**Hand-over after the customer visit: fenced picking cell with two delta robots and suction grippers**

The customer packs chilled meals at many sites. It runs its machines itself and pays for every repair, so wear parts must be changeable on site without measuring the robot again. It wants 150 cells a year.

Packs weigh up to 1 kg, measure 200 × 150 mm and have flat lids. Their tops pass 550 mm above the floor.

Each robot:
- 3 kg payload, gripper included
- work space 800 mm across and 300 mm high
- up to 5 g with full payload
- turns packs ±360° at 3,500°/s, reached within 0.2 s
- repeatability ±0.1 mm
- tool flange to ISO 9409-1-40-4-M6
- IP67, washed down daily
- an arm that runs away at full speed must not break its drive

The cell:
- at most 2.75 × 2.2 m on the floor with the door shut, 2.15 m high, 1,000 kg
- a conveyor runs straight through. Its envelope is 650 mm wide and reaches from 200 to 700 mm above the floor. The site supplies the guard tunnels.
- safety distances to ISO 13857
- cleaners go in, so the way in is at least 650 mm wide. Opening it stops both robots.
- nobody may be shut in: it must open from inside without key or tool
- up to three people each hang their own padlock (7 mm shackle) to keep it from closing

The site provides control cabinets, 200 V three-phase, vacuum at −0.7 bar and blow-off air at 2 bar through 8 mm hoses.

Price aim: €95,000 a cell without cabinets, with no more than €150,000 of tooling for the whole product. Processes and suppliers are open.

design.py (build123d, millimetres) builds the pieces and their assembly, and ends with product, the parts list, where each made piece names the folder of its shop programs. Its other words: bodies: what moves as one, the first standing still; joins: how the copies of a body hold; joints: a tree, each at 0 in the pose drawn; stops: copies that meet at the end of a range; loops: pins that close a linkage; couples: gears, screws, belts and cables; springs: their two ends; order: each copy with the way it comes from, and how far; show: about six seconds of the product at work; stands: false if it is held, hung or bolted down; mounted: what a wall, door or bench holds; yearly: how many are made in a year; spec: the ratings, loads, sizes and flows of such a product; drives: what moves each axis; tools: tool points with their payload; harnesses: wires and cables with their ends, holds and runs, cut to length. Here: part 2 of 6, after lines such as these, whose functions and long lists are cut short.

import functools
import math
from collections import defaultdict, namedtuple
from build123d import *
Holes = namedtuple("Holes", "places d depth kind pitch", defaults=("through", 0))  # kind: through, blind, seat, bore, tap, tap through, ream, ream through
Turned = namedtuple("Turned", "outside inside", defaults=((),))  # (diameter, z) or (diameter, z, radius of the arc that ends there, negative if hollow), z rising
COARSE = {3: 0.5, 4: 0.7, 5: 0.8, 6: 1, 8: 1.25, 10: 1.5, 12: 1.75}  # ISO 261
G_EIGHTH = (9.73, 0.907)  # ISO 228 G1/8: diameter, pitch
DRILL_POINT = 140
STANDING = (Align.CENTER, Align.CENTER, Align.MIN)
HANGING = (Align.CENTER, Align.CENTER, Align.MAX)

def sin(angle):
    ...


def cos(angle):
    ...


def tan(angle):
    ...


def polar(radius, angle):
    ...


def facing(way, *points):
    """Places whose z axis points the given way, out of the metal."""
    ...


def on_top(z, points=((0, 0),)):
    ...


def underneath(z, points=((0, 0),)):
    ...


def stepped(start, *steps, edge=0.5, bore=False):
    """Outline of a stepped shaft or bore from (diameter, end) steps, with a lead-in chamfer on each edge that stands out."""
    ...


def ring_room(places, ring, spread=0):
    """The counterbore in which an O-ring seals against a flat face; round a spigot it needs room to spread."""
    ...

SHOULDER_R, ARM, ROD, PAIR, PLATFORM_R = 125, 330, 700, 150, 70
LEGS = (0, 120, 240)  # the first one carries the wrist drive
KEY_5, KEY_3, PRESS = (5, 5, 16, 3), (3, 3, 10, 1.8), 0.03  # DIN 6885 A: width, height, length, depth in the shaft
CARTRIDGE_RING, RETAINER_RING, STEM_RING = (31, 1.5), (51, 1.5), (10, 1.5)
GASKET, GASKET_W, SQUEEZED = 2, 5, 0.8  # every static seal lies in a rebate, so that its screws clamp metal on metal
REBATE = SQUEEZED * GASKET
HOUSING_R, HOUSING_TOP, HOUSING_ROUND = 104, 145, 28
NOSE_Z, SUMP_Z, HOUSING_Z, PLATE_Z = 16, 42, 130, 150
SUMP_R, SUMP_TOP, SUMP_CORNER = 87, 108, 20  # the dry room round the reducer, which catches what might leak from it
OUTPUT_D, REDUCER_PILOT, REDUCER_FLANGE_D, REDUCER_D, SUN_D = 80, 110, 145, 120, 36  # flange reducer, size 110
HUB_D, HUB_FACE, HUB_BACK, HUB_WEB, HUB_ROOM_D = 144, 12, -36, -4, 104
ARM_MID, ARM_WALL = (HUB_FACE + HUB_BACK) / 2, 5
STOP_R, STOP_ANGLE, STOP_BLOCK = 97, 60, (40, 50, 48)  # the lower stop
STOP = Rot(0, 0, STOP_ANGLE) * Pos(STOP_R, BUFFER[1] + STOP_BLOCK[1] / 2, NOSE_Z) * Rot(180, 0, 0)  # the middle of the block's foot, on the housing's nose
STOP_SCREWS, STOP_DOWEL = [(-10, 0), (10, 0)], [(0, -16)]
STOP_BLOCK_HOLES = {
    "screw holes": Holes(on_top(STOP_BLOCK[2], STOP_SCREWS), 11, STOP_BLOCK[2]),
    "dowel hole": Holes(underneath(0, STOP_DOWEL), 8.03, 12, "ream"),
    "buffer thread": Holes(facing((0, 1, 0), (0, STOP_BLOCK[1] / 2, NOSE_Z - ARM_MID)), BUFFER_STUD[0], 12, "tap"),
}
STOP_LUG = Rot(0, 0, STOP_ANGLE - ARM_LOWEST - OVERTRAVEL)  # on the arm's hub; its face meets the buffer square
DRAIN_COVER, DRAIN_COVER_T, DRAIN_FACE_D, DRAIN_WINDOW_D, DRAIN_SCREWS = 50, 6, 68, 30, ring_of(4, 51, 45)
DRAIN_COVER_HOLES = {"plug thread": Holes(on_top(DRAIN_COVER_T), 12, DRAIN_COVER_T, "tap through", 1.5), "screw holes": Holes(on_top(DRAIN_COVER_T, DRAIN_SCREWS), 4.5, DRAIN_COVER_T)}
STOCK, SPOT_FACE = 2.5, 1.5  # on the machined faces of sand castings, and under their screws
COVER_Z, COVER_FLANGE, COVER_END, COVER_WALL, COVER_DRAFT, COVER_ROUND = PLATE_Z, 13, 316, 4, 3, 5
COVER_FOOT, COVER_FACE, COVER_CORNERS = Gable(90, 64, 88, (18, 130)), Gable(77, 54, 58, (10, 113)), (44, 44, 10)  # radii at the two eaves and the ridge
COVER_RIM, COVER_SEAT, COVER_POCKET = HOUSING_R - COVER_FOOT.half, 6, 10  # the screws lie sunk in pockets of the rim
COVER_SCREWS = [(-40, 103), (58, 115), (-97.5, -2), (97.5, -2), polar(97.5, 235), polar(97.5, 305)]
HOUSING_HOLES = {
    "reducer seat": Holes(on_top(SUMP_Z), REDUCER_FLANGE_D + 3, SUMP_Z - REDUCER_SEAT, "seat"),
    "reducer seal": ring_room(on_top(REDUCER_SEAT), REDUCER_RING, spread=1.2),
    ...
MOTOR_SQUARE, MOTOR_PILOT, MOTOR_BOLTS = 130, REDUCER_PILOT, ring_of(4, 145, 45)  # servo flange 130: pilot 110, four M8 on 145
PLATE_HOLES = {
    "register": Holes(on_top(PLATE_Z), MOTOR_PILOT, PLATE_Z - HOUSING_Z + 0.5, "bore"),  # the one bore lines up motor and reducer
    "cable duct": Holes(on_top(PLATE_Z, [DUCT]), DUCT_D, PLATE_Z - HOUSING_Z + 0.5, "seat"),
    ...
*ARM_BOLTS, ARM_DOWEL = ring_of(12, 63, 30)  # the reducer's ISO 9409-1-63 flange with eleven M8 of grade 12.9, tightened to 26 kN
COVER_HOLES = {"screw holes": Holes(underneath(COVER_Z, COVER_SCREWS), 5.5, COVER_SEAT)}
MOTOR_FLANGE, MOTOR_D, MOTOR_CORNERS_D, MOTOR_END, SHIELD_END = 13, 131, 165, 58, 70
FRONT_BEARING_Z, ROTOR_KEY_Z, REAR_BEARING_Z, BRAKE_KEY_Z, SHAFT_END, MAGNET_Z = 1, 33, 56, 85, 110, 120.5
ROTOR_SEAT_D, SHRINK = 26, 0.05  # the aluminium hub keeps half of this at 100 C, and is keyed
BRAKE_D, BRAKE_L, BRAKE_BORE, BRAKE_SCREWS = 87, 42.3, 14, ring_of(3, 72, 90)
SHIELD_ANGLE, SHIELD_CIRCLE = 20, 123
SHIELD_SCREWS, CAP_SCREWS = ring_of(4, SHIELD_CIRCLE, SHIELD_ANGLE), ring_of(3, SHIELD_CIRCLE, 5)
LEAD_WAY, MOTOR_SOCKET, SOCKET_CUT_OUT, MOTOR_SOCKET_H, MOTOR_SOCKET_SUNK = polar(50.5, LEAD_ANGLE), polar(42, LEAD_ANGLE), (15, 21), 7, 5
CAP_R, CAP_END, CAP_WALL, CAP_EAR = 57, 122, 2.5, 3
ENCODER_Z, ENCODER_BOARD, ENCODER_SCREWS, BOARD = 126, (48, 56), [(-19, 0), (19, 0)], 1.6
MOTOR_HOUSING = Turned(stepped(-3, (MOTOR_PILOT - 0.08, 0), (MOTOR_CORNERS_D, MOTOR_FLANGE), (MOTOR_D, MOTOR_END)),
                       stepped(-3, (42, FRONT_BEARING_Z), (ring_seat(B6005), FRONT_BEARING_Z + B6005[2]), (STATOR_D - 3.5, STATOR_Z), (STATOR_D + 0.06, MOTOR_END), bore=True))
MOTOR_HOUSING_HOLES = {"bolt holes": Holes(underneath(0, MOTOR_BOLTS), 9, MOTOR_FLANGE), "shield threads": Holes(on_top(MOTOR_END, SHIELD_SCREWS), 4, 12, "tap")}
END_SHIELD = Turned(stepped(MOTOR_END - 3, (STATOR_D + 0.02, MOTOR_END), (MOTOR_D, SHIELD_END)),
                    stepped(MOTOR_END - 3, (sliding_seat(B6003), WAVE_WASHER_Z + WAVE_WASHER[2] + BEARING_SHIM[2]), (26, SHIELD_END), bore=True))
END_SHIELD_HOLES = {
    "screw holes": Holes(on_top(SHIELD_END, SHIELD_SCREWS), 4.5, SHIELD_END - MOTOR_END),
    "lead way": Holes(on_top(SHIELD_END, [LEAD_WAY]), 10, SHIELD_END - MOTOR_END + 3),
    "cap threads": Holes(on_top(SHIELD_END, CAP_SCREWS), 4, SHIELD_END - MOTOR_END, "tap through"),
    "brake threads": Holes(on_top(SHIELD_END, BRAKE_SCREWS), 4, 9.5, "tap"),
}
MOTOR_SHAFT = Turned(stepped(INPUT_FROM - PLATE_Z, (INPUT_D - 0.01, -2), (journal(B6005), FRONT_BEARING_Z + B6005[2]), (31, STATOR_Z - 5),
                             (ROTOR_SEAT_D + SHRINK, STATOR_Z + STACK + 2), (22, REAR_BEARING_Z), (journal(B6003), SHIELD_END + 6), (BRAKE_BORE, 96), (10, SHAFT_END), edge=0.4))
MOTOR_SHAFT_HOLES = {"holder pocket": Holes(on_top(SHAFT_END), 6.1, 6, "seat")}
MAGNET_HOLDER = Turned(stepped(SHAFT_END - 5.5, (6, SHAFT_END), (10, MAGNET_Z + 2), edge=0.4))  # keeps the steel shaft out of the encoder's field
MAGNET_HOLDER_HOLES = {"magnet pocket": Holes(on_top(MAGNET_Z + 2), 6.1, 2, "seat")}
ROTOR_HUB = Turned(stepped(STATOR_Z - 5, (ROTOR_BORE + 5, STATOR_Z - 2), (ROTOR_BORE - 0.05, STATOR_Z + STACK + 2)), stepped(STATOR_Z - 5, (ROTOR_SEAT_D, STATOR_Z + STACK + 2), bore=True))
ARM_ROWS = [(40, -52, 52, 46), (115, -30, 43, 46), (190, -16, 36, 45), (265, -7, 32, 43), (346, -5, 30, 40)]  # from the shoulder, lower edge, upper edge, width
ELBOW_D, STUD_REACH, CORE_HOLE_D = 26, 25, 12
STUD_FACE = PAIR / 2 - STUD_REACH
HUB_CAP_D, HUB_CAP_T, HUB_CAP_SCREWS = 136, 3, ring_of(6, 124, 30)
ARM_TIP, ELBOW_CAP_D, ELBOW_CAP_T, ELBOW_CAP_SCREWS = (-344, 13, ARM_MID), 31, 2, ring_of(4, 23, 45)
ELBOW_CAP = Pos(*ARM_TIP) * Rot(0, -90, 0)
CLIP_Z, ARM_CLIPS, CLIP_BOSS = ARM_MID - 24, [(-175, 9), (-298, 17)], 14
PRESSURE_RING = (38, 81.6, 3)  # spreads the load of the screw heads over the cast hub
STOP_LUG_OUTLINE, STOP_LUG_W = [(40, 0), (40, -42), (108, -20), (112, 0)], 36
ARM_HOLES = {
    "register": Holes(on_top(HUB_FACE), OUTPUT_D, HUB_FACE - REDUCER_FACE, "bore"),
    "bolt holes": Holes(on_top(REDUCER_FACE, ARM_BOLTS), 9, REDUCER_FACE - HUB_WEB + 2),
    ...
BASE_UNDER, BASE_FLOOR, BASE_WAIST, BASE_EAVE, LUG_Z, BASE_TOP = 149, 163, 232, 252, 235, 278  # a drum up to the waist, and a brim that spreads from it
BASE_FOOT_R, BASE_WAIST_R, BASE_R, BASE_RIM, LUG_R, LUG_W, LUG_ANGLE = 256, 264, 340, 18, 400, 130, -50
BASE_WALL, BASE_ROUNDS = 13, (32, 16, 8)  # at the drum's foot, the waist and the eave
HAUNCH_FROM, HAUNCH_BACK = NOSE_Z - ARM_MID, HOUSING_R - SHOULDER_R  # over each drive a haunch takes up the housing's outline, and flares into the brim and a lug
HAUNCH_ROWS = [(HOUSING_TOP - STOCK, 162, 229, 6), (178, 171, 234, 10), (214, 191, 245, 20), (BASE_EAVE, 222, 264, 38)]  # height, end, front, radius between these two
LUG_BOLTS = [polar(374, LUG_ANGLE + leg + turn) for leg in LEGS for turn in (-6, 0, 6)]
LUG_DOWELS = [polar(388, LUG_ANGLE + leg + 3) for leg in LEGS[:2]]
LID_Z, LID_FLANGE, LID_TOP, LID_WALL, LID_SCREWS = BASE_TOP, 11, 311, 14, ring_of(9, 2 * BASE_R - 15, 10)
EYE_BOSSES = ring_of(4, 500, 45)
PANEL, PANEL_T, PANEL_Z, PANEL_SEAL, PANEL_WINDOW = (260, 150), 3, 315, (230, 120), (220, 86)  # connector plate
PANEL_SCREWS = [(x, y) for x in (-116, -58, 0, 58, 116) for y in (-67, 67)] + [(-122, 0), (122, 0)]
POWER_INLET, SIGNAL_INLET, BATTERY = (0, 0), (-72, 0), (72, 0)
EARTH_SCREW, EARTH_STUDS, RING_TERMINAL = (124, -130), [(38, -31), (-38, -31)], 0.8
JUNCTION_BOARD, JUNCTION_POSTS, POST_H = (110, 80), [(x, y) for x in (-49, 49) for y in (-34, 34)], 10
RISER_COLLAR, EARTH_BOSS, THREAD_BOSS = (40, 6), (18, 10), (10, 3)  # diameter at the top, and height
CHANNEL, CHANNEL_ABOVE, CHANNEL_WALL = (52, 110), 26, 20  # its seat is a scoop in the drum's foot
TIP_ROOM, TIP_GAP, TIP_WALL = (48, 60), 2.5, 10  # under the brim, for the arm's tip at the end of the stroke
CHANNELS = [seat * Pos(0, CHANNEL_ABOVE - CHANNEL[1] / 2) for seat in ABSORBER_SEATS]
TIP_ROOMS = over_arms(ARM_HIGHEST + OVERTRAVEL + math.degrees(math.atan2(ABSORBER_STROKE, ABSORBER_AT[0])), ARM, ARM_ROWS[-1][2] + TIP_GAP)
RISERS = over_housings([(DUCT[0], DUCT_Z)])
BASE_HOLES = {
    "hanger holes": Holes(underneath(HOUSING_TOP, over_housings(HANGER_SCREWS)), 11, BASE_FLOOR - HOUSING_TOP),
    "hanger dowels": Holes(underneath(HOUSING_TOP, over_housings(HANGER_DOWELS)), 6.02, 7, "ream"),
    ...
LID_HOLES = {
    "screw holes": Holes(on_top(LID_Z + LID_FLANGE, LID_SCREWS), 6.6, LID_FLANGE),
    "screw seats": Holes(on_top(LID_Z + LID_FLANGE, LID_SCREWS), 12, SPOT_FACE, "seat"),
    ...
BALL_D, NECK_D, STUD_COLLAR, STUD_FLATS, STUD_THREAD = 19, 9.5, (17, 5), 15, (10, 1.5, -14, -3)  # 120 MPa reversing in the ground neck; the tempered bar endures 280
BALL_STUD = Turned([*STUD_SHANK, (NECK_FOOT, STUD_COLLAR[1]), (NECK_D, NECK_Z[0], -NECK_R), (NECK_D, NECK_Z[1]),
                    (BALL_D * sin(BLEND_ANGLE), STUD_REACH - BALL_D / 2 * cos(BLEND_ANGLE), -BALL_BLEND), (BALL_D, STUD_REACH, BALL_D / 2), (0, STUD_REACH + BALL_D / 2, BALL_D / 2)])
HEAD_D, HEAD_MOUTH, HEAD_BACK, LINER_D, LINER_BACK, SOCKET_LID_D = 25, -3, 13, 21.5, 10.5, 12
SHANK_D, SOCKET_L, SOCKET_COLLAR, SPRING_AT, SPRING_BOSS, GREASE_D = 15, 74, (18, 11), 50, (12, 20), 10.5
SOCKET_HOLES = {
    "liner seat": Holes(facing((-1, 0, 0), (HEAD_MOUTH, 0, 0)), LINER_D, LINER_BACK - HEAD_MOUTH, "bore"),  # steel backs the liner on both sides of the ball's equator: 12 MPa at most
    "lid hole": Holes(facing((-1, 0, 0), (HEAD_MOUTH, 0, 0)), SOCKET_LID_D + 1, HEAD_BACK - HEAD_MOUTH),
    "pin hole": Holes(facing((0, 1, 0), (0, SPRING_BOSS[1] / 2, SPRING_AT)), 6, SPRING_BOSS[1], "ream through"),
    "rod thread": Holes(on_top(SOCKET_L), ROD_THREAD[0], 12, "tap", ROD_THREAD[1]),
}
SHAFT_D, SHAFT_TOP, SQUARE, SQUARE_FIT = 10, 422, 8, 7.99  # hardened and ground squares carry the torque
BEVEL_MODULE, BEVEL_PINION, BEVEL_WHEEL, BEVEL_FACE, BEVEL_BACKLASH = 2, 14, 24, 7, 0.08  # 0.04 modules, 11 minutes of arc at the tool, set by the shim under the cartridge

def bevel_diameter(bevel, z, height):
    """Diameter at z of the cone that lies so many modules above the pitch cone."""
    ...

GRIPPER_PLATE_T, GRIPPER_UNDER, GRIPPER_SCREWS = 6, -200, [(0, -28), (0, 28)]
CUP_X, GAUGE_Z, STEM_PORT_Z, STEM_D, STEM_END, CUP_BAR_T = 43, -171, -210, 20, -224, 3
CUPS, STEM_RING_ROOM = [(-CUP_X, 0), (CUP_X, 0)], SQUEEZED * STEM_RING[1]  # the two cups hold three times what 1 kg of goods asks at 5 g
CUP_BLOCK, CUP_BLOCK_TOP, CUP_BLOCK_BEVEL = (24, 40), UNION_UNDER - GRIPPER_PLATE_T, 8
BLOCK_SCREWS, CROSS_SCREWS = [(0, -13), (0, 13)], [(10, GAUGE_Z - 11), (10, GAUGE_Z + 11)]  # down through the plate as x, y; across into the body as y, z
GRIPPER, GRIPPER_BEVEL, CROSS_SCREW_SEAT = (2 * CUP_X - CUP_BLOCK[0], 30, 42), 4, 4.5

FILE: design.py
FILTER, FILTER_Z, FILTER_SCREWS, FILTER_NIPPLE = (14, 28, 32), -141, [(-8, -146), (8, -146)], (9, 5)
FITTING_L = 15
FILTER_PORTS = facing((0, 1, 0), (0, FILTER[1] / 2, FILTER_Z - 11)) + underneath(FILTER_Z - FILTER[2] / 2)  # inlet and outlet
GRIPPER_HOLES = {
    "right threads": Holes(facing((1, 0, 0), *[(GRIPPER[0] / 2, y, z) for y, z in CROSS_SCREWS]), 4, 13, "tap"),
    "left threads": Holes(facing((-1, 0, 0), *[(-GRIPPER[0] / 2, -y, z) for y, z in CROSS_SCREWS]), 4, 13, "tap"),
    "gauge gallery": Holes(facing((1, 0, 0), (GRIPPER[0] / 2, 0, GAUGE_Z)), 5, GRIPPER[0] / 2, "blind"),
    "gauge port": Holes(facing((0, -1, 0), (0, -GRIPPER[1] / 2, GAUGE_Z)), G_EIGHTH[0], 11, "tap", G_EIGHTH[1]),
}
CUP_BLOCK_HOLES = {
    "plate threads": Holes(on_top(CUP_BLOCK_TOP, BLOCK_SCREWS), 5, 11, "tap"),
    "gallery": Holes(underneath(GRIPPER_UNDER), 6, GAUGE_Z - GRIPPER_UNDER + 4, "blind"),
    "stem seal": ring_room(underneath(GRIPPER_UNDER), STEM_RING),
    "stem thread": Holes(underneath(GRIPPER_UNDER + STEM_RING_ROOM), 10, 13, "tap", 1),
    "body seal": ring_room(facing((-1, 0, 0), (-CUP_BLOCK[0] / 2, 0, GAUGE_Z)), STEM_RING),
    "gauge gallery": Holes(facing((-1, 0, 0), (-CUP_BLOCK[0] / 2, 0, GAUGE_Z)), 5, CUP_BLOCK[0] / 2, "blind"),
    "screw seats": Holes(facing((1, 0, 0), *[(CUP_BLOCK[0] / 2, *spot) for spot in CROSS_SCREWS]), 8, CROSS_SCREW_SEAT, "seat"),
    "screw holes": Holes(facing((1, 0, 0), *[(CUP_BLOCK[0] / 2 - CROSS_SCREW_SEAT, *spot) for spot in CROSS_SCREWS]), 4.5, CUP_BLOCK[0] - CROSS_SCREW_SEAT),
    "filter threads": Holes(facing((1, 0, 0), *[(CUP_BLOCK[0] / 2, *spot) for spot in FILTER_SCREWS]), 4, 7.5, "tap"),
}
STEM_THREAD = (10, 1, GRIPPER_UNDER + 2, GRIPPER_UNDER + 12.5)
CUP_STEM = Turned(stepped(STEM_END, (STEM_D, GRIPPER_UNDER), (8.4, STEM_THREAD[2]), (STEM_THREAD[0], STEM_THREAD[3])), stepped(STEM_END, (5, STEM_THREAD[3]), edge=0, bore=True))
STEM_PORTS = [Rot(0, 0, turn) * facing((1, 0, 0), (STEM_D / 2, 0, STEM_PORT_Z))[0] for turn in (0, -90)]  # one takes the vacuum hose, the other the blow-off
CUP_STEM_HOLES = {
    "cup seal": ring_room(underneath(STEM_END), STEM_RING),
    "cup thread": Holes(underneath(STEM_END + STEM_RING_ROOM), G_EIGHTH[0], 8, "tap", G_EIGHTH[1]),
    "port faces": Holes(STEM_PORTS, 10.5, 1.5, "seat"),
    "ports": Holes([port * Pos(0, 0, -1.5) for port in STEM_PORTS], 5, 5, "tap"),
}
STEM_FLATS = (17, STEM_END + 8)
CUP_TOP = STEM_END - CUP_BAR_T

# ---------------------------------------------------------------- Cell: inside faces of the posts; tubes as width, height, wall
CELL_LEFT, CELL_RIGHT, CELL_FRONT, CELL_BACK = -935, 1240, -740, 900
POST, BEAM, MIDDLE_BEAM, SIDE_BEAM, BRACE, RAIL, MULLION = (100, 100, 4), (100, 150, 4), (80, 150, 4), (100, 120, 4), (80, 80, 3), (50, 40, 3), (40, 40, 3)
BEAM_Z, RAIL_Z, FOOT, FOOT_T, BRACE_REACH = 1550, 120, 220, 12, 400
CARRIER_Y, MOUNT_RING, MOUNT_T = 395, (690, 816), 20  # each ring is welded under a square of beams while it is bolted to a flat jig
GLAND_L, HOSE_BUNDLE, GLAND_NUT, GLAND_BEND, GLAND_BEND_R = 44, 20, 8, 35, 40
GLAND_NOSE = Pos(GLAND_BEND_R, 0, GLAND_NUT) * Rot(0, GLAND_BEND, 0) * Pos(-GLAND_BEND_R, 0)
DIAGONAL_X, DIAGONAL_ANGLE = 350, 32  # where its middle leaves the front beam, and its angle to the middle beam
DOOR, BACK_JOINTS, PORTAL, GLAND_AT = (-182, 553), (-240, 585), (740, 570), 470  # the portals let the conveyor through
# The outer mullions of front and back wall lap the posts, so that no slot is left at a corner
JAMB_FIXING, FRONT_SPAN, FRONT_MARGIN = 27, 720, 10  # the front panes lap onto the jambs, and are screwed so far from the doorway
PANE_T, PANE_W, WIDE_PANE_W, PANE_MARGIN, PANE_PITCH = 5, 700, 825, 17, 335  # screwed along all four edges, a pane lifts under 10 between two screws at 100 N
PANE_SCREW_Z = [90 + k * PANE_PITCH for k in range(5)]  # heights in the guard are taken from the top of the sill
PANE_HOLE, RIVET_NUT_D, RIVET_NUT_HEAD = 7.5, 7, 1  # the holes take up the frame's welding errors and the pane's growth with heat
SILL_Z = RAIL_Z + RAIL[0]
MULLION_L = BEAM_Z + BEAM[1] - SILL_Z - RAIL[0]
RAIL_HEIGHTS = -RAIL[0] / 2, MULLION_L + RAIL[0] / 2  # sill and head rail close the ends of the mullions, and lie flush with them
CELL_W, CELL_D = CELL_RIGHT - CELL_LEFT, CELL_BACK - CELL_FRONT
END_CAP_T = 3  # every tube's mouth is welded shut and ground smooth
LONG_L, SIDE_L, PORTAL_L = (span - 2 * END_CAP_T for span in (CELL_W + 2 * POST[0], CELL_D + 2 * POST[0], PORTAL[0] + 2 * MULLION[0]))
DOOR_SILLS = {"Hinge sill": (CELL_LEFT - POST[0], DOOR[0]), "Latch sill": (DOOR[1], CELL_RIGHT + POST[0])}  # the front's lower rail leaves the doorway free
GROUND_GAP, SKIRT_T = 15, 2  # skirts and door end so far above the floor, for wash water; up to 20 keeps hands out
SKIRT_BACK = 2 * RAIL[2] - RAIL[1]  # under the rail's inner edge, clear of the anchors in the feet
SEAM_POST, SEAM_FOOT, SEAM_SCREW_U, SEAM_SCREW_Z = (80, 40, 3), PORTAL[1] + MULLION[0], 22, (900, 1200)  # behind the joint of two side panes
SIDE_PANE_W, TOP_SCREW_U, SILL_SCREW_U = CELL_D / 2 + POST[0], (40, 320, 600), 630
SIDE_PANE_SCREWS = {  # by the tube that takes them
    "Mullion": [(SIDE_PANE_W - POST[0] / 2, z) for z in PANE_SCREW_Z],
    "Portal post": [((PORTAL[0] + MULLION[0]) / 2, z) for z in PANE_SCREW_Z if z < PORTAL[1]],
    "Portal bar": [(MULLION[0], PORTAL[1] + MULLION[0] / 2)],
    "Seam post": [(SEAM_SCREW_U, z) for z in SEAM_SCREW_Z],
    "Side rail": [(SILL_SCREW_U, RAIL_HEIGHTS[0])],
    "Top rail": [(u, RAIL_HEIGHTS[1]) for u in TOP_SCREW_U],
}
BAYS = {  # the middle of each pane in the front and the back wall
    1: [(edge + side * (JAMB_FIXING + FRONT_SPAN / 2), "Front pane") for edge, side in zip(DOOR, (-1, 1))],
    -1: [(BACK_JOINTS[0] - PANE_W / 2 - 5, "Pane"), (sum(BACK_JOINTS) / 2, "Wide pane"), (BACK_JOINTS[1] + PANE_W / 2 + 5, "Pane")],
}
WALL_RAILS, CELL_MIDDLE = {1: "Head rail", -1: "Long rail"}, (CELL_LEFT + CELL_RIGHT) / 2

# ---------------------------------------------------------------- Door: a frameless pane on a continuous hinge, drawn standing open
DOOR_T, DOOR_GAP, DOOR_OPEN = 10, 4, 150
JAMBS = DOOR[0] - MULLION[0] / 2, DOOR[1] + MULLION[0] / 2
HINGE, HINGE_KNUCKLE, HINGE_PIN, HINGE_SCREW_U = (1450, 25, 1.5), (6, 50), 3, 18  # a leaf's height, width and thickness; a knuckle's diameter and length
HINGE_U, HINGE_OUT = DOOR[0] + HINGE_KNUCKLE[0] / 2, 8  # one leaf lies on the jamb's inner side, the other on the door's face
JAMB_SCREW_Z, DOOR_SCREW_Z = (60, 340, 640, 995, 1140, 1195, 1430), (60, 310, 545, 775, 1060, 1170, 1410)
DOOR_FACE, DOOR_EDGES = HINGE_OUT - HINGE_KNUCKLE[0] / 2, (HINGE_U + 4.5, DOOR[1] - DOOR_GAP)
DOOR_BUFFER, DOOR_BUFFER_AT = (20, MULLION[1] + DOOR_FACE - DOOR_T), (DOOR[1] - 30, 1405)  # the door shuts against the front beam
HANDLE, HANDLE_D, HANDLE_Z, HANDLE_R = (120, 45), 10, 900, DOOR_EDGES[1] - 55 - HINGE_U  # folded back, it meets the front pane before the open latch does
HANDLE_OUT = DOOR_FACE + HANDLE[1] - HINGE_OUT
DOOR_STOP, BEAM_PAD = (20, 40, 25), 12  # behind the door's lower corner; on the beam that one stoops under
DOOR_WIDEST = 180 - math.degrees(math.atan2(HANDLE_OUT, HANDLE_R) + math.asin((RIVET_NUT_HEAD + PANE_T + HANDLE_D / 2 - HINGE_OUT) / math.hypot(HANDLE_OUT, HANDLE_R)))
HANDLE_HOLES = {"threads": Holes(underneath(0, [(0, side * HANDLE[0] / 2) for side in (-1, 1)]), 5, 9, "tap")}
LATCH_Z, LATCH_W, LATCH_SHEET, LATCH_PIVOT, LATCH_TAIL, LEVER_W = 1040, 20, 1, 7, -38, 13  # a toggle latch of size 60
BAIL_WIRE, BAIL_PIVOT, BAIL_REACH, LATCH_OPEN, BAIL_OPEN, BAIL_HOOKED = 2.5, (-6, 6), 19.5, 90, 110, 75  # shut, the lever lies 12 degrees past dead centre
CATCH_U, CATCH_L, CATCH_SCREWS, LATCH_STUDS, DOOR_STUD = DOOR[1] + 3, 12.5, [(8, -5.5), (8, 5.5)], (-12, -28), (5, 0.8, 0, -15)
GUARD_SWITCH, GUARD_SWITCH_SCREWS, GUARD_SWITCH_OFFSET = (26, 36, 13), [(0, -11), (0, 11)], 6.5
GUARD_U, GUARD_CLIP_U, GUARD_Z, ACTUATOR_Z = 460, 385, MULLION_L + 20, MULLION_L - 24  # on the head rail, with 5 of air to its actuator
# The latch rides in a slot of the door. Lifting the red lever inside pushes it toward the jamb, so that the bail stands clear of the catch's hook, and the door pushes open.
LATCH_U, LATCH_STUD, LATCH_PLATE = CATCH_U - BAIL_REACH, (5, 0.8, 0, -22), (44, 22, 2)  # the door lies between two like plates
LATCH_MIDDLE, LATCH_PITCH = sum(LATCH_STUDS) / 2, LATCH_STUDS[0] - LATCH_STUDS[1]
Angle = namedtuple("Angle", "edge span height holes", defaults=((),))  # a flange that is bent up from the edge at that y, between two x, with padlock holes
ANGLE_T, ANGLE_R, ANGLE_W, ANGLE_CORNER = 3, 4, 24, 4  # the fittings on the door's inner face, each with x toward the hinge and y up
SPACER, SPACER_PLAY, END_PLAY, PIVOT_WASHER = (5.3, 8), 0.3, 0.5, (5.3, 15, 1.2)  # the nuts tighten on the spacers, with locking compound
PIVOT_SPACER_L, LATCH_SPACER_L, RUNNING_D = ANGLE_T + END_PLAY, DOOR_T + ANGLE_T + END_PLAY, SPACER[1] + SPACER_PLAY
ESCAPE_ARM, ESCAPE_RIM, ESCAPE_REST, ESCAPE_LIFTED = 24, 8.5, -5, 42  # its slot holds the rear spacer; its weight and the latch's pull keep it past dead centre
ESCAPE_GRIP = Angle(-ANGLE_W / 2, (60, 150), 35)
ESCAPE_U, LATCH_TRAVEL = LATCH_U + LATCH_STUDS[1] - ESCAPE_ARM / cos(ESCAPE_REST), ESCAPE_ARM / cos(ESCAPE_LIFTED) - ESCAPE_ARM / cos(ESCAPE_REST)
# Whoever goes in swings the lockout blade up and padlocks it to its staple. It then lands on the jamb, and holds the actuator out of the switch's reach.
LOCKOUT_U, LOCKOUT_Z, LOCKOUT_SWING, HEEL_W = DOOR_EDGES[1] - 96, 1250, 60, 12  # unlocked, it drops until its heel meets the staple
PADLOCK_D, PADLOCK_Z, PADLOCKS = 9, 27, [-24 * k for k in (1, 2, 3)]
BLADE, STAPLE = Angle(ANGLE_W / 2, (-113, -10), 40, PADLOCKS), Angle(-ANGLE_W / 2, (-88, 28), 40, PADLOCKS)
STAPLE_Y, STAPLE_SCREWS = ANGLE_W + 2 * (ANGLE_R + ANGLE_T), [(-72, 0), (12, 0)]
DOOR_FIXINGS = {
    "hinge": [(HINGE_U + HINGE_SCREW_U, z) for z in DOOR_SCREW_Z],
    "handle": [(HINGE_U + HANDLE_R, HANDLE_Z + side * HANDLE[0] / 2) for side in (-1, 1)],
    "pivots": [(ESCAPE_U, LATCH_Z), (LOCKOUT_U, LOCKOUT_Z)],
    "staple": [(LOCKOUT_U - x, LOCKOUT_Z + STAPLE_Y + y) for x, y in STAPLE_SCREWS],
    "buffer": [DOOR_BUFFER_AT],
}
DOOR_HOLES = {
    "screw holes": Holes(on_top(DOOR_T, sum(DOOR_FIXINGS.values(), [])), 5.5, DOOR_T),
    "actuator threads": Holes(on_top(DOOR_T, [(GUARD_U + u, ACTUATOR_Z) for _, u in GUARD_SWITCH_SCREWS]), 4, DOOR_T, "tap through"),
}

Glazing = namedtuple("Glazing", "span heights margin", defaults=(PANE_MARGIN,))  # between the rows of screws round a pane, and beyond the upright ones
PANES = {"Pane": Glazing(PANE_W - MULLION[0], RAIL_HEIGHTS), "Wide pane": Glazing(WIDE_PANE_W - MULLION[0], RAIL_HEIGHTS), "Front pane": Glazing(FRONT_SPAN, RAIL_HEIGHTS, FRONT_MARGIN)}


def edge_screws(pane):
    """The places of the screws along a pane's upper and lower edge."""
    span = PANES[pane].span
    count = math.ceil(span / PANE_PITCH)
    return [round(span / count) * (k - count / 2) for k in range(1, count)]


def pane_screws(pane):
    """The screws in the left, right, lower and upper tube round a pane."""
    span, heights, _ = PANES[pane]
    return [[(side * span / 2, z) for z in PANE_SCREW_Z] for side in (-1, 1)] + [[(u, z) for u in edge_screws(pane)] for z in heights]


# ---------------------------------------------------------------- Tubes of the cell
Tube = namedtuple("Tube", "section length mitres", defaults=((0, 0),))
TUBES = {
    "Post": Tube(POST, BEAM_Z - FOOT_T),
    "Long beam": Tube(BEAM, LONG_L),
    "Middle beam": Tube(MIDDLE_BEAM, CELL_D),
    "Diagonal beam": Tube(MIDDLE_BEAM, (DIAGONAL_X - MIDDLE_BEAM[0] / 2) / sin(DIAGONAL_ANGLE), (DIAGONAL_ANGLE, DIAGONAL_ANGLE - 90)),
    "Side beam": Tube(SIDE_BEAM, SIDE_L),
    "Carrier beam": Tube(POST, LONG_L),
    "Cross beam": Tube(POST, 2 * CARRIER_Y - POST[0]),
    "Knee brace": Tube(BRACE, BRACE_REACH / cos(45), (-45, 45)),
    "Side brace": Tube(BRACE, (BRACE_REACH + BEAM[1]) / cos(45), (-45, 45)),
    "Long rail": Tube(RAIL, LONG_L),
    **{name: Tube(RAIL, high - low - 2 * END_CAP_T) for name, (low, high) in DOOR_SILLS.items()},
    "Side rail": Tube(RAIL, SIDE_L),
    "Mullion": Tube(MULLION, MULLION_L),
    "Portal post": Tube(MULLION, PORTAL[1]),
    "Portal bar": Tube(MULLION, PORTAL_L),
    "Seam post": Tube(SEAM_POST, MULLION_L - SEAM_FOOT),
    "Top rail": Tube(RAIL, SIDE_L),
    "Hinge jamb": Tube(MULLION, MULLION_L),
    "Latch jamb": Tube(MULLION, MULLION_L),
    "Head rail": Tube(RAIL, LONG_L),
}
END_CAPS = {"Long beam": "Long beam cap", "Side beam": "Side beam cap", "Carrier beam": "Carrier beam cap", "Portal bar": "Portal bar cap",
            **{name: "Rail cap" for name, tube in TUBES.items() if tube.section == RAIL}}
SKIRTS = {"Long rail": "Back skirt", "Side rail": "Side skirt", "Hinge sill": "Hinge skirt", "Latch sill": "Latch skirt"}  # by the lower rail that each hangs under


def wall_holes(tube, spots, d=RIVET_NUT_D, kind="through", side=-1):
    """Holes in a tube's outward or inward wall; spots are across and along it."""
    _, height, wall = TUBES[tube].section
    return Holes(facing((0, side, 0), *[(x, side * height / 2, z) for x, z in spots]), d, wall, kind)


def up_the_middle(heights, foot=0):
    return [(0, z - foot) for z in heights]


PANE_FIXINGS = {
    "Mullion": up_the_middle(PANE_SCREW_Z),
    "Portal post": up_the_middle(z for _, z in SIDE_PANE_SCREWS["Portal post"]),
    "Seam post": [(side * SEAM_SCREW_U, z - SEAM_FOOT) for side in (-1, 1) for z in SEAM_SCREW_Z],
    **{name: up_the_middle(TUBES[name].length / 2 + side * u for side in (-1, 1) for u, _ in SIDE_PANE_SCREWS[name]) for name in ("Portal bar", "Side rail", "Top rail")},
    **{name: up_the_middle(LONG_L / 2 + j * (x - CELL_MIDDLE) + u for x, pane in BAYS[j] for u in edge_screws(pane)) for j, name in WALL_RAILS.items()},
}
PANE_FIXINGS |= {name: up_the_middle(x + u - low - END_CAP_T for u in edge_screws(pane)) for (name, (low, _)), (x, pane) in zip(DOOR_SILLS.items(), BAYS[1])}
PANE_FIXINGS |= {name: [(side * (JAMB_FIXING - MULLION[0] / 2), z) for z in PANE_SCREW_Z] for name, side in (("Hinge jamb", -1), ("Latch jamb", 1))}
TUBE_HOLES = {name: {"rivet nut holes": wall_holes(name, spots)} for name, spots in PANE_FIXINGS.items()}
TUBE_HOLES["Hinge jamb"]["hinge threads"] = Holes(facing((1, 0, 0), *[(MULLION[0] / 2, HINGE_SCREW_U - HINGE_OUT - MULLION[1] / 2, z) for z in JAMB_SCREW_Z]), 5, MULLION[2], "tap through")
TUBE_HOLES["Latch jamb"]["catch threads"] = wall_holes("Latch jamb", [(CATCH_U + u - JAMBS[1], LATCH_Z + z) for u, z in CATCH_SCREWS], 3, "tap through")
TUBE_HOLES["Head rail"]["switch threads"] = wall_holes(
    "Head rail", [(RAIL_HEIGHTS[1] - GUARD_Z, LONG_L / 2 - CELL_MIDDLE + u) for u in (GUARD_CLIP_U, *(GUARD_U + u for _, u in GUARD_SWITCH_SCREWS))], 4, "tap through")
TUBE_HOLES["Diagonal beam"] = {"gland threads": Holes([facing((0, side, 0), (0, side * MIDDLE_BEAM[1] / 2, GLAND_AT))[0] for side in (-1, 1)], 25, MIDDLE_BEAM[2], "tap through", 1.5)}
MOUNT_HOLES = {
    "robot threads": Holes(underneath(0, LUG_BOLTS), 12, MOUNT_T, "tap through"),
    "locating hole": Holes(underneath(0, LUG_DOWELS[:1]), 8.03, MOUNT_T, "ream through"),
    "clocking hole": Holes(underneath(0, LUG_DOWELS[1:]), 8.6, MOUNT_T),
}


# ================================================================ Shared features
def half_section(turned):
    """The face that revolves about z into a turned piece."""
    outside, inside = list(turned.outside), list(turned.inside)
    axis = [(0, z) for d, z, *_ in (outside[-1], outside[0]) if d]
    points = outside + (inside[::-1] or axis)
    with BuildSketch(Plane.XZ) as section:
        with BuildLine():
            for a, b in zip(points, points[1:] + points[:1]):
                ends = (a[0] / 2, a[1]), (b[0] / 2, b[1])
                RadiusArc(*ends, -b[2]) if len(b) > 2 else Line(*ends)
        make_face()
    return section.sketch


def sleeve(bore, outside, low, high, edge=0):
    return half_section(Turned(stepped(low, (outside, high), edge=edge), stepped(low, (bore, high), edge=0, bore=True) if bore else ()))


def pitch_of(holes):
    return holes.pitch or COARSE[holes.d]


def pilot_of(holes):
    """Diameter and depth of the drilled hole under a tap or reamer."""
    if holes.kind.startswith("tap"):
        return round(holes.d - pitch_of(holes) + 0.01, 1), holes.depth + 3 * pitch_of(holes) * (holes.kind == "tap")
    if holes.kind.startswith("ream"):
        return round(holes.d - 0.2, 1), holes.depth + (holes.kind == "ream")
    return holes.d, holes.depth


def lead_in(holes):
    """The chamfer at the mouth of a wide bore."""
    return 0.5 * (holes.kind == "bore" and holes.d >= LINER_D)


def drill(table):
    """Cuts a table of holes into the part that is being built."""
    for holes in table.values():
        edge = lead_in(holes)
        outline = [(holes.d, -holes.depth), (holes.d, -edge)] + [(holes.d + 2 * edge, 0)] * bool(edge)
        if holes.kind in ("tap", "ream", "blind"):
            d, depth = pilot_of(holes)
            outline = [(0, -depth - d / 2 / tan(DRILL_POINT / 2))] + [(d, -depth), (d, -holes.depth)] * (holes.kind != "blind") + outline
        cutter = revolve(half_section(Turned(outline)), Axis.Z, mode=Mode.PRIVATE)
        with Locations(*holes.places):
            add(cutter, mode=Mode.SUBTRACT)


def keep_between(low, high):
    """Faces both ends of a casting."""
    split(bisect_by=Plane.XY.offset(low), keep=Keep.TOP)
    split(bisect_by=Plane.XY.offset(high), keep=Keep.BOTTOM)


def key_outline(key, d, z):
    """A round-ended key's outline on the floor of its seat, on the +x side of a shaft."""
    with BuildSketch(Plane.YZ.offset(d / 2 - key[3])) as outline:
        with Locations((0, z)):
            SlotOverall(key[2], key[0], rotation=90)
    return outline.sketch


def keyway_reach(key, d):
    return d / 2 + key[1] - key[3] + 0.2


def keyway(key, d):
    """Broaches a hub's keyway on its +x side."""
    Box(keyway_reach(key, d), key[0], 1000, align=(Align.MIN, Align.CENTER, Align.CENTER), mode=Mode.SUBTRACT)


def cut_squares(spans):
    """Four flats on a shaft, over each span."""
    for low, high in spans:
        with Locations((0, 0, low)):
            with PolarLocations(SQUARE_FIT / 2 + 2, 4):
                Box(4, SHAFT_D, high - low, align=STANDING, mode=Mode.SUBTRACT)


def flank(module, teeth, backlash):
    """Radius and half angle of a 20 degree involute tooth gap: at the root, and at three places from the start of the flank to just past the tip."""
    pitch = module * teeth / 2
    base, root, tip = pitch * cos(20), pitch - 1.25 * module, pitch + 1.05 * module

    def half_gap(radius):
        roll = math.acos(min(base / radius, 1))
        tooth = (math.pi / 2 - backlash / 2 / module) / teeth + tan(20) - math.radians(20) - math.tan(roll) + roll
        return 180 / teeth - math.degrees(tooth)

    start = max(base, root + 0.2 * module)
    return [(radius, half_gap(radius)) for radius in (root, start, 0.55 * start + 0.45 * tip, tip)]


def bevel_flank(bevel, z):
    """The same for a straight bevel gear, from its back cone onto the plane at z."""
    virtual = bevel.teeth / cos(bevel.cone)
    return [(bevel_diameter(bevel, z, radius / BEVEL_MODULE - virtual / 2) / 2, angle / cos(bevel.cone)) for radius, angle in flank(BEVEL_MODULE, virtual, BEVEL_BACKLASH)]


def tooth_gap(points, z):
    left, right = ([polar(radius, side * angle) for radius, angle in points] for side in (1, -1))
    with BuildSketch(Plane.XY.offset(z)) as gap:
        with BuildLine():
            Polyline(left[1], left[0], right[0], right[1])
            ThreePointArc(*right[1:])
            Polyline(right[3], (points[3][0] + 0.5, 0), left[3])
            ThreePointArc(*left[1:])
        make_face()
    return gap.sketch


def cut_bevel_teeth(bevel):
    gap = loft([tooth_gap(bevel_flank(bevel, z), z) for z in (bevel.heel - BEVEL_FACE, bevel.heel)], ruled=True, mode=Mode.PRIVATE)
    with PolarLocations(0, bevel.teeth, 180 / bevel.teeth):
        add(gap, mode=Mode.SUBTRACT)


def make_turned(turned, holes=None):
    with BuildPart() as piece:
        revolve(half_section(turned), Axis.Z)
        drill(holes or {})
    return piece.part


def round_seal(d, z=0):
    with BuildSketch(Plane.XY.offset(z)) as outline:
        Circle(d / 2 + GASKET_W)
    return outline.sketch


def make_gasket(outline):
    with BuildPart() as gasket:
        with BuildSketch():
            add(outline)
            offset(amount=-GASKET_W, mode=Mode.SUBTRACT)
        extrude(amount=GASKET)
    return gasket.part

# ================================================================ Base
def lid_seal(z=0):
    return round_seal(2 * (BASE_R - BASE_RIM), z)


def panel_seal(z=0):
    with BuildSketch(Plane.XY.offset(z)) as outline:
        RectangleRounded(*PANEL_SEAL, 17)
    return outline.sketch


def haunch_section(z, end, front, corner, wall=0):
    """A level section of the first drive's haunch or, with a wall, of the room in it."""
    flare = (z - HAUNCH_ROWS[0][0]) * tan(2)
    start, back = HAUNCH_FROM - flare + wall, HAUNCH_BACK + flare - wall
    with BuildSketch(Plane.XY.offset(z)) as section:
        Polygon((start, back), (start, wall - front), (end - wall, wall - front), (end - wall, back), align=None)
        fillet(section.vertices().group_by(Axis.X)[0], HOUSING_ROUND - wall)
        fillet(section.vertices().group_by(Axis.X)[-1], corner)
    return section.sketch


def base_profile(*corners, rounds):
    """Half the section of the drum and its brim, from the floor's edge up to the rim."""
    with BuildSketch(Plane.XZ) as profile:
        Polygon((0, corners[0][1]), *corners, (0, corners[-1][1]), align=None)
        for corner, radius in zip(corners, rounds):
            fillet(profile.vertices().sort_by_distance(corner)[0], radius)
    return profile.sketch


@functools.cache
def base_forms():
    """The base's outer body as cast, and the room in it."""
    top, rim, (foot, waist, eave) = BASE_TOP + STOCK, BASE_R - BASE_RIM, BASE_ROUNDS
    with BuildPart() as base:
        revolve(base_profile((BASE_FOOT_R, BASE_UNDER), (BASE_WAIST_R, BASE_WAIST), (BASE_R - 1, BASE_EAVE), (BASE_R + 0.5, top), rounds=BASE_ROUNDS), Axis.Z)
        with BuildSketch(Plane.XY.offset(top)):
            with PolarLocations((LUG_R + BASE_FOOT_R) / 2, 3, LUG_ANGLE):
                RectangleRounded(LUG_R - BASE_FOOT_R, LUG_W, 14)
        extrude(amount=LUG_Z - top, taper=2)
        haunch = loft([haunch_section(*row) for row in HAUNCH_ROWS], mode=Mode.PRIVATE)
        with Locations(*[Rot(0, 0, leg) for leg in LEGS]):
            add(haunch)
        for floors, size in ((CHANNELS, CHANNEL), (TIP_ROOMS, TIP_ROOM)):  # a scoop and a notch over each arm
            with BuildSketch(*floors):
                Rectangle(*size)
            extrude(amount=40, taper=-4, mode=Mode.SUBTRACT)
    with BuildPart() as room:
        revolve(base_profile((BASE_FOOT_R - BASE_WALL + 1, BASE_FLOOR), (BASE_WAIST_R - BASE_WALL + 1, BASE_WAIST + BASE_WALL - 2), (rim - 1, BASE_EAVE + BASE_WALL - 3), (rim, top),
                             rounds=(foot - BASE_WALL, waist + BASE_WALL, eave)), Axis.Z)
        heights = (BASE_FLOOR, *(row[0] + BASE_WALL / 2 for row in HAUNCH_ROWS[1:-1]), BASE_EAVE + BASE_WALL)
        hollow = loft([haunch_section(z, *row[1:], BASE_WALL) for z, row in zip(heights, HAUNCH_ROWS)], mode=Mode.PRIVATE)
        with Locations(*[Rot(0, 0, leg) for leg in LEGS]):
            add(hollow)
        for floors, (width, length), wall in ((CHANNELS, CHANNEL, CHANNEL_WALL), (TIP_ROOMS, TIP_ROOM, TIP_WALL)):
            with BuildSketch(*[floor * Pos(0, 0, -wall) for floor in floors]):
                Rectangle(width + wall, length + wall)
            extrude(amount=50, taper=-4, mode=Mode.SUBTRACT)
        for spots, (d, height) in ((RISERS, RISER_COLLAR), ([EARTH_SCREW], EARTH_BOSS), (DRAIN_SCREWS, THREAD_BOSS)):  # water runs between the four that keep the drain cover's threads blind
            with Locations(*on_top(BASE_FLOOR, spots)):
                Cone(d / 2 + 1.5, d / 2, height, align=STANDING, mode=Mode.SUBTRACT)
    return base.part, room.part


def make_base():
    body, room = base_forms()
    with BuildPart() as base:
        add(body)
        add(room, mode=Mode.SUBTRACT)
        keep_between(HOUSING_TOP, BASE_TOP)
        extrude(lid_seal(BASE_TOP), -REBATE, mode=Mode.SUBTRACT)
        drill(BASE_HOLES)
    return base.part


@functools.cache
def lid_forms():
    low, rim, under = LID_Z - STOCK, BASE_R - BASE_RIM, LID_TOP - LID_WALL
    with BuildPart() as lid:
        with BuildSketch(Plane.XZ) as dome:
            Polygon((0, low), (BASE_R, low), (BASE_R - 0.5, LID_Z + LID_FLANGE), (rim - 12, LID_Z + LID_FLANGE), (rim - 48, LID_TOP), (0, LID_TOP), align=None)
            fillet(dome.vertices().filter_by_position(Axis.X, rim - 53, rim - 11), 12)
        revolve(axis=Axis.Z)
        with Locations(*on_top(LID_TOP, EYE_BOSSES)):
            Cone(19, 12, 16, align=STANDING)
        with BuildSketch(Plane.XY.offset(LID_TOP)):
            RectangleRounded(PANEL[0] + 6, PANEL[1] + 6, 14)
        extrude(amount=PANEL_Z + STOCK - LID_TOP, taper=10)
    with BuildPart() as room:
        with BuildSketch(Plane.XZ) as hollow:
            Polygon((0, low), (rim - 8, low), (rim - 52, under), (0, under), align=None)
            fillet(hollow.vertices().filter_by_position(Axis.X, rim - 53, rim - 11), 12)
        revolve(axis=Axis.Z)
        with BuildSketch(Plane.XY.offset(under)):
            RectangleRounded(*PANEL_WINDOW, 12)
        extrude(amount=PANEL_Z + STOCK - under, taper=2)
    return lid.part, room.part


def make_lid():
    body, room = lid_forms()
    with BuildPart() as lid:
        add(body)
        add(room, mode=Mode.SUBTRACT)
        split(bisect_by=Plane.XY.offset(LID_Z), keep=Keep.TOP)
        with Locations((0, 0, PANEL_Z)):
            Box(PANEL[0] + 10, PANEL[1] + 10, 10, align=STANDING, mode=Mode.SUBTRACT)
        extrude(panel_seal(PANEL_Z), -REBATE, mode=Mode.SUBTRACT)
        drill(LID_HOLES)
    return lid.part


def make_lid_gasket():
    return make_gasket(lid_seal())


def make_connector_gasket():
    return make_gasket(panel_seal())


def make_connector_plate():
    with BuildPart() as plate:
        with BuildSketch():
            RectangleRounded(*PANEL, 10)
            with Locations(*PANEL_SCREWS):
                Circle(2.75, mode=Mode.SUBTRACT)
            with Locations(POWER_INLET, BATTERY):
                Circle(20.2, mode=Mode.SUBTRACT)  # for M40 x 1.5
            with Locations(SIGNAL_INLET):
                Circle(12.7, mode=Mode.SUBTRACT)  # for M25 x 1.5
        extrude(amount=PANEL_T)
    return plate.part


def make_board(size, holes):
    with BuildPart() as board:
        with BuildSketch():
            Rectangle(*size)
            with Locations(*holes):
                Circle(1.6, mode=Mode.SUBTRACT)
        extrude(amount=BOARD)
    return board.part


def make_junction_board():
    return make_board(JUNCTION_BOARD, JUNCTION_POSTS)


# ================================================================ Shoulder drive
def shield_outline(z, half, top, corners):
    """The drive's section: round below the axis, square above it, with an outer and an inner corner radius."""
    with BuildSketch(Plane.XY.offset(z)) as outline:
        with BuildLine():
            Polyline((half, 0), (half, top), (-half, top), (-half, 0))
            CenterArc((0, 0), half, 180, 180)
        make_face()
        for side, radius in zip((-1, 1), corners):
            fillet(outline.vertices().sort_by_distance((side * half, top))[0], radius)
    return outline.sketch


@functools.cache
def drive_housing_forms():
    """The housing's outer body as cast, and the room round the reducer."""
    low, high = NOSE_Z - STOCK, HOUSING_Z + STOCK
    with BuildPart() as housing:
        extrude(shield_outline(high, HOUSING_R, HOUSING_TOP + 60, ()), high - low, dir=(0, 0, -1), taper=1)
        fillet(housing.edges().group_by(Axis.Z)[0].sort_by(Axis.Y)[:-1], HOUSING_ROUND)
        split(bisect_by=Plane((0, HOUSING_TOP + STOCK, low), z_dir=(0, cos(1), -sin(1))), keep=Keep.BOTTOM)
    with BuildPart() as room:
        extrude(shield_outline(high, SUMP_R, SUMP_TOP, (SUMP_CORNER, SUMP_CORNER)), high - SUMP_Z, dir=(0, 0, -1), taper=1.5)
        fillet(room.edges().group_by(Axis.Z)[0], 5)
        with Locations((STOP * Pos(*STOP_SCREWS[0], NOSE_Z - SUMP_Z)).position):  # a boss keeps the stop block's inner thread blind
            Cone(14, 12, 7, align=STANDING, mode=Mode.SUBTRACT)
        with Locations((0, 0, low)):
            Cone(REDUCER_PILOT / 2 - STOCK - 1, REDUCER_PILOT / 2 - STOCK, SUMP_Z - low, align=STANDING)
    return housing.part, room.part


def make_drive_housing():
    body, room = drive_housing_forms()
    with BuildPart() as housing:
        add(body)
        add(room, mode=Mode.SUBTRACT)
        keep_between(NOSE_Z, HOUSING_Z)
        split(bisect_by=Plane.ZX.offset(HOUSING_TOP), keep=Keep.BOTTOM)
        drill(HOUSING_HOLES)
    return housing.part


def flange_outline(z):
    return shield_outline(z, HOUSING_R, HOUSING_TOP - 1, (12, 12))


def make_gear_plate():
    with BuildPart() as plate:
        extrude(flange_outline(HOUSING_Z), PLATE_Z - HOUSING_Z, dir=(0, 0, 1))
        drill(PLATE_HOLES)
    return plate.part


def cover_outline(z, wider=0):
    """The motor cover's section at z, or one that is so much wider all round."""
    share = (z - COVER_Z) / (COVER_END - COVER_Z)
    half, outer, inner, *ridge = (a + share * (b - a) for a, b in zip((*COVER_FOOT[:3], *COVER_FOOT.ridge), (*COVER_FACE[:3], *COVER_FACE.ridge)))
    corners = (-half, outer), (half, inner), tuple(ridge)
    with BuildSketch(Plane.XY.offset(z)) as outline:
        with BuildLine():
            Polyline((half, 0), corners[1], corners[2], corners[0], (-half, 0))
            CenterArc((0, 0), half, 180, 180)
        make_face()
        for corner, radius in zip(corners, COVER_CORNERS):
            fillet(outline.vertices().sort_by_distance(corner)[0], radius)
        if wider:
            offset(amount=wider)
    return outline.sketch


@functools.cache
def cover_forms():
    """The motor cover's outer body as cast, and the room in it."""
    low, brim = COVER_Z - 1.5, COVER_Z + COVER_FLANGE
    with BuildPart() as cover:
        extrude(cover_outline(low, COVER_RIM), brim - low, dir=(0, 0, 1), taper=COVER_DRAFT)
        fillet(cover.edges().group_by(Axis.Z)[-1], COVER_ROUND + 1)
        with BuildSketch(Plane.XY.offset(COVER_Z + COVER_SEAT)):
            with Locations(*[Pos(x, y) * Rot(0, 0, math.degrees(math.atan2(y, x))) * Pos(COVER_POCKET / 2, 0) for x, y in COVER_SCREWS]):
                SlotCenterToCenter(COVER_POCKET, COVER_POCKET)
        extrude(amount=COVER_FLANGE, taper=-COVER_DRAFT, mode=Mode.SUBTRACT)
        loft([cover_outline(z) for z in (low, COVER_END)])
        fillet(cover.edges().group_by(Axis.Z)[-1], COVER_ROUND)
        fillet(cover.faces().filter_by(Plane.XY).sort_by(Axis.Z)[-2].inner_wires()[0].edges(), 2)
    with BuildPart() as room:
        loft([cover_outline(z, -COVER_WALL) for z in (low, COVER_END - COVER_WALL)])
        fillet(room.edges().group_by(Axis.Z)[-1], 2)
    return cover.part, room.part


def cover_seal(z=0):
    return Pos(0, 0, z - COVER_Z) * cover_outline(COVER_Z, GASKET_W - COVER_WALL)


def make_motor_cover():
    body, room = cover_forms()
    with BuildPart() as cover:
        add(body)
        add(room, mode=Mode.SUBTRACT)
        split(bisect_by=Plane.XY.offset(COVER_Z), keep=Keep.TOP)
        extrude(cover_seal(COVER_Z), REBATE, dir=(0, 0, 1), mode=Mode.SUBTRACT)
        drill(COVER_HOLES)
    return cover.part


def make_cover_gasket():
    return make_gasket(cover_seal())


def make_drain_cover():
    with BuildPart() as cover:
        with BuildSketch():
            RectangleRounded(DRAIN_COVER, DRAIN_COVER, 7)
        extrude(amount=DRAIN_COVER_T)
        drill(DRAIN_COVER_HOLES)
    return cover.part


def stop_outline():
    with BuildSketch() as outline:
        RectangleRounded(*STOP_BLOCK[:2], 2)
    return outline.sketch


def make_stop_block():
    with BuildPart() as block:
        extrude(stop_outline(), STOP_BLOCK[2])
        drill(STOP_BLOCK_HOLES)
    return block.part


# ================================================================ Shoulder servo motor
def motor_housing_body(outline):
    with BuildPart() as housing:
        revolve(half_section(outline), Axis.Z)
        with Locations((0, 0, -4.5)):
            with PolarLocations(MOTOR_SQUARE / 2 + 4, 4):  # the flange's four cast sides, with their draft
                Box(30, 140, 2 * MOTOR_FLANGE, rotation=(0, -2, 0), align=(Align.MIN, Align.CENTER, Align.MIN), mode=Mode.SUBTRACT)
    return housing.part


def make_motor_housing():
    with BuildPart() as housing:
        add(motor_housing_body(MOTOR_HOUSING))
        drill(MOTOR_HOUSING_HOLES)
    return housing.part


def make_end_shield():
    return make_turned(END_SHIELD, END_SHIELD_HOLES)


def make_motor_shaft():
    with BuildPart() as shaft:
        revolve(half_section(MOTOR_SHAFT), Axis.Z)
        extrude(key_outline(KEY_5, BRAKE_BORE, BRAKE_KEY_Z), KEY_5[1], mode=Mode.SUBTRACT)
        extrude(key_outline(KEY_5, ROTOR_SEAT_D, ROTOR_KEY_Z), KEY_5[1], mode=Mode.SUBTRACT)
        drill(MOTOR_SHAFT_HOLES)
    return shaft.part


def make_rotor_hub():
    with BuildPart() as hub:
        revolve(half_section(ROTOR_HUB), Axis.Z)
        keyway(KEY_5, ROTOR_SEAT_D)
    return hub.part


def make_magnet_holder():
    return make_turned(MAGNET_HOLDER, MAGNET_HOLDER_HOLES)


def brake_cap_room():
    with BuildPart() as room:
        with BuildSketch(Plane.XY.offset(SHIELD_END)):
            Circle(CAP_R - CAP_WALL)
        extrude(amount=CAP_END - CAP_WALL - SHIELD_END, taper=1.5)
        fillet(room.edges().group_by(Axis.Z)[-1], 1)
        with Locations(*on_top(CAP_END - CAP_WALL, ENCODER_SCREWS)):  # the board's bosses go on inside
            Cone(3.2, 3.4, 2.5, align=HANGING, mode=Mode.SUBTRACT)
    return room.part


def make_brake_cap():
    with BuildPart() as cap:
        with BuildSketch(Plane.XY.offset(SHIELD_END)):
            Circle(CAP_R)
        extrude(amount=CAP_END - SHIELD_END, taper=1.5)
        fillet(cap.edges().group_by(Axis.Z)[-1], CAP_WALL + 1)
        with Locations((0, 0, SHIELD_END)):
            Cone(MOTOR_D / 2 + 0.3, MOTOR_D / 2 + 0.2, CAP_EAR, align=STANDING)
        fillet(cap.edges().filter_by_position(Axis.Z, SHIELD_END + CAP_EAR - 0.1, SHIELD_END + CAP_EAR + 0.1).sort_by(SortBy.RADIUS)[0], CAP_WALL / 2 - 0.15)
        with Locations(*on_top(CAP_END, ENCODER_SCREWS)):
            Cone(3.4, 3.2, ENCODER_Z - CAP_END, align=STANDING)
        add(brake_cap_room(), mode=Mode.SUBTRACT)
        with Locations(*on_top(SHIELD_END, CAP_SCREWS)):
            Cone(2.2, 2.25, CAP_EAR, align=STANDING, mode=Mode.SUBTRACT)
        with BuildSketch(Plane.XY.offset(SHIELD_END)):  # notches round the heads of the shield's screws
            with PolarLocations(SHIELD_CIRCLE / 2 + 4, len(SHIELD_SCREWS), SHIELD_ANGLE):
                SlotCenterToCenter(8, 8)
        extrude(amount=CAP_EAR + CAP_WALL / 2, mode=Mode.SUBTRACT)
        with BuildSketch(Plane.XY.offset(CAP_END - 2 * CAP_WALL)):
            Circle(7)  # for the shaft's magnet
            with Locations(*ENCODER_SCREWS):
                Circle(1.15)
            with Locations(MOTOR_SOCKET):
                Rectangle(*SOCKET_CUT_OUT)
        extrude(amount=10, mode=Mode.SUBTRACT)
    return cap.part


def make_encoder_board():
    return make_board(ENCODER_BOARD, ENCODER_SCREWS)


# ================================================================ Upper arm
def arm_section(reach, low, high, width):
    """A rounded section whose upper and lower faces fall away from the parting by their draft."""
    fall = width / 2 * tan(3)
    with BuildSketch(Plane.YZ.offset(-reach)) as section:
        with Locations((0, ARM_MID)):
            Polygon((high, 0), (high - fall, width / 2), (low + fall, width / 2), (low, 0), (low + fall, -width / 2), (high - fall, -width / 2), align=None)
        rows = section.vertices().group_by(Axis.Y)
        fillet(rows[0] + rows[-1], 0.36 * min(high - low, width))
    return section.sketch


@functools.cache
def arm_body():
    with BuildPart() as arm:
        loft([arm_section(*row) for row in ARM_ROWS])
        revolve(half_section(Turned([(HUB_D - 8, HUB_BACK - STOCK), (HUB_D - 1, HUB_BACK + 3), (HUB_D, ARM_MID), (HUB_D - 1, HUB_FACE - 3), (HUB_D - 8, HUB_FACE + STOCK)])), Axis.Z)
        elbow = revolve(half_section(Turned([(ELBOW_D - 2.5, ARM_MID - STUD_FACE - STOCK), (ELBOW_D, ARM_MID), (ELBOW_D - 2.5, ARM_MID + STUD_FACE + STOCK)])), Axis.Z, mode=Mode.PRIVATE)
        with Locations((-ARM, 0)):
            add(elbow)
        with Locations(*on_top(CLIP_Z - 1.5, ARM_CLIPS)):  # pads for the cable clips
            Cone(6, 7.5, 12, align=STANDING)
        with BuildSketch(STOP_LUG * Pos(0, 0, ARM_MID)) as lug:
            Polygon(*STOP_LUG_OUTLINE, align=None)
            fillet(lug.vertices(), 4)
        extrude(amount=STOP_LUG_W / 2, both=True, taper=2)
    return arm.part


@functools.cache
def arm_room():
    """The hollow of the hub and the arm, and the hole at the elbow that carries the core."""
    with BuildPart() as room:
        loft([arm_section(reach + 2, low + ARM_WALL + 1, high - ARM_WALL - 1, width - 2 * ARM_WALL) for reach, low, high, width in ARM_ROWS[:-1]])
        with Locations(*on_top(CLIP_Z, ARM_CLIPS[:1])):  # a boss keeps the clip's thread blind
            Cone(9, 6, CLIP_BOSS, align=STANDING, mode=Mode.SUBTRACT)
        with Locations((0, 0, HUB_WEB - 2)):
            Cylinder(HUB_ROOM_D / 2, 60, align=HANGING)
        with Locations((-ARM_ROWS[-2][0], *ARM_TIP[1:])):
            Cylinder(CORE_HOLE_D / 2, 100, rotation=(0, -90, 0), align=STANDING)
    return room.part


def make_upper_arm():
    with BuildPart() as arm:
        add(arm_body())
        add(arm_room(), mode=Mode.SUBTRACT)
        keep_between(ARM_MID - STUD_FACE, ARM_MID + STUD_FACE)
        split(bisect_by=Plane(ELBOW_CAP), keep=Keep.BOTTOM)
        with Locations(*on_top(HUB_FACE), *underneath(HUB_BACK)):
            Cylinder(HUB_D / 2, 10, align=STANDING, mode=Mode.SUBTRACT)
        extrude(round_seal(HUB_ROOM_D, HUB_BACK), REBATE, mode=Mode.SUBTRACT)
        drill(ARM_HOLES)
    return arm.part


def make_round_cap(d, thickness, screws, hole):
    with BuildPart() as cap:
        with BuildSketch():
            Circle(d / 2)
            with Locations(*screws):
                Circle(hole / 2, mode=Mode.SUBTRACT)
        extrude(amount=thickness)
    return cap.part


def make_pressure_ring():
    bore, outside, thickness = PRESSURE_RING
    with BuildPart() as ring:
        with BuildSketch():
            Circle(outside / 2)
            Circle(bore / 2, mode=Mode.SUBTRACT)
            with Locations(*ARM_BOLTS, ARM_DOWEL):  # twelve holes, so that it fits every way round
                Circle(ARM_HOLES["bolt holes"].d / 2, mode=Mode.SUBTRACT)
        extrude(amount=thickness)
    return ring.part


def make_hub_cap():
    return make_round_cap(HUB_CAP_D, HUB_CAP_T, HUB_CAP_SCREWS, 5.5)


def make_hub_gasket():
    return make_gasket(round_seal(HUB_ROOM_D))


def make_elbow_cap():
    return make_round_cap(ELBOW_CAP_D, ELBOW_CAP_T, ELBOW_CAP_SCREWS, 3.4)


# ================================================================ Ball joints, rods and ties
def make_ball_stud():
    with BuildPart() as stud:
        revolve(half_section(BALL_STUD), Axis.Z)
        with PolarLocations(STUD_FLATS / 2 + 5, 2):
            Box(10, 20, STUD_COLLAR[1], align=STANDING, mode=Mode.SUBTRACT)
    return stud.part


@functools.cache
def socket_casting():
    """The head opens toward -x, where the stud comes from."""
    with BuildPart() as socket:
        head = revolve(half_section(Turned([(HEAD_D - 1, HEAD_MOUTH), (HEAD_D, HEAD_MOUTH + 0.5), (HEAD_D, LINER_BACK - 0.5), (HEAD_D - 6, HEAD_BACK, 3)])), Axis.Z, mode=Mode.PRIVATE)
        add(head, rotation=(0, 90, 0))
        for x, z, radius in ((4.5, 9, 4.5), (0, 40, SHANK_D / 2)):
            with BuildSketch(Plane.XY.offset(z)):
                with Locations((x, 0)):
                    Circle(radius)
        loft()
        with Locations((0, 0, 40)):
            Cylinder(SHANK_D / 2, SOCKET_L + 1 - 40, align=STANDING)
        with Locations((0, 0, SOCKET_L - SOCKET_COLLAR[1])):
            Cone(SHANK_D / 2, SOCKET_COLLAR[0] / 2, 3, align=HANGING)
            Cylinder(SOCKET_COLLAR[0] / 2, SOCKET_COLLAR[1] + 1, align=STANDING)
        with Locations((0, 0, SPRING_AT)):
            Cylinder(SPRING_BOSS[0] / 2, SPRING_BOSS[1], rotation=(90, 0, 0))
    return socket.part


def make_socket():
    with BuildPart() as socket:
        add(socket_casting())
        split(bisect_by=Plane.XY.offset(SOCKET_L), keep=Keep.BOTTOM)
        drill(SOCKET_HOLES)
    return socket.part
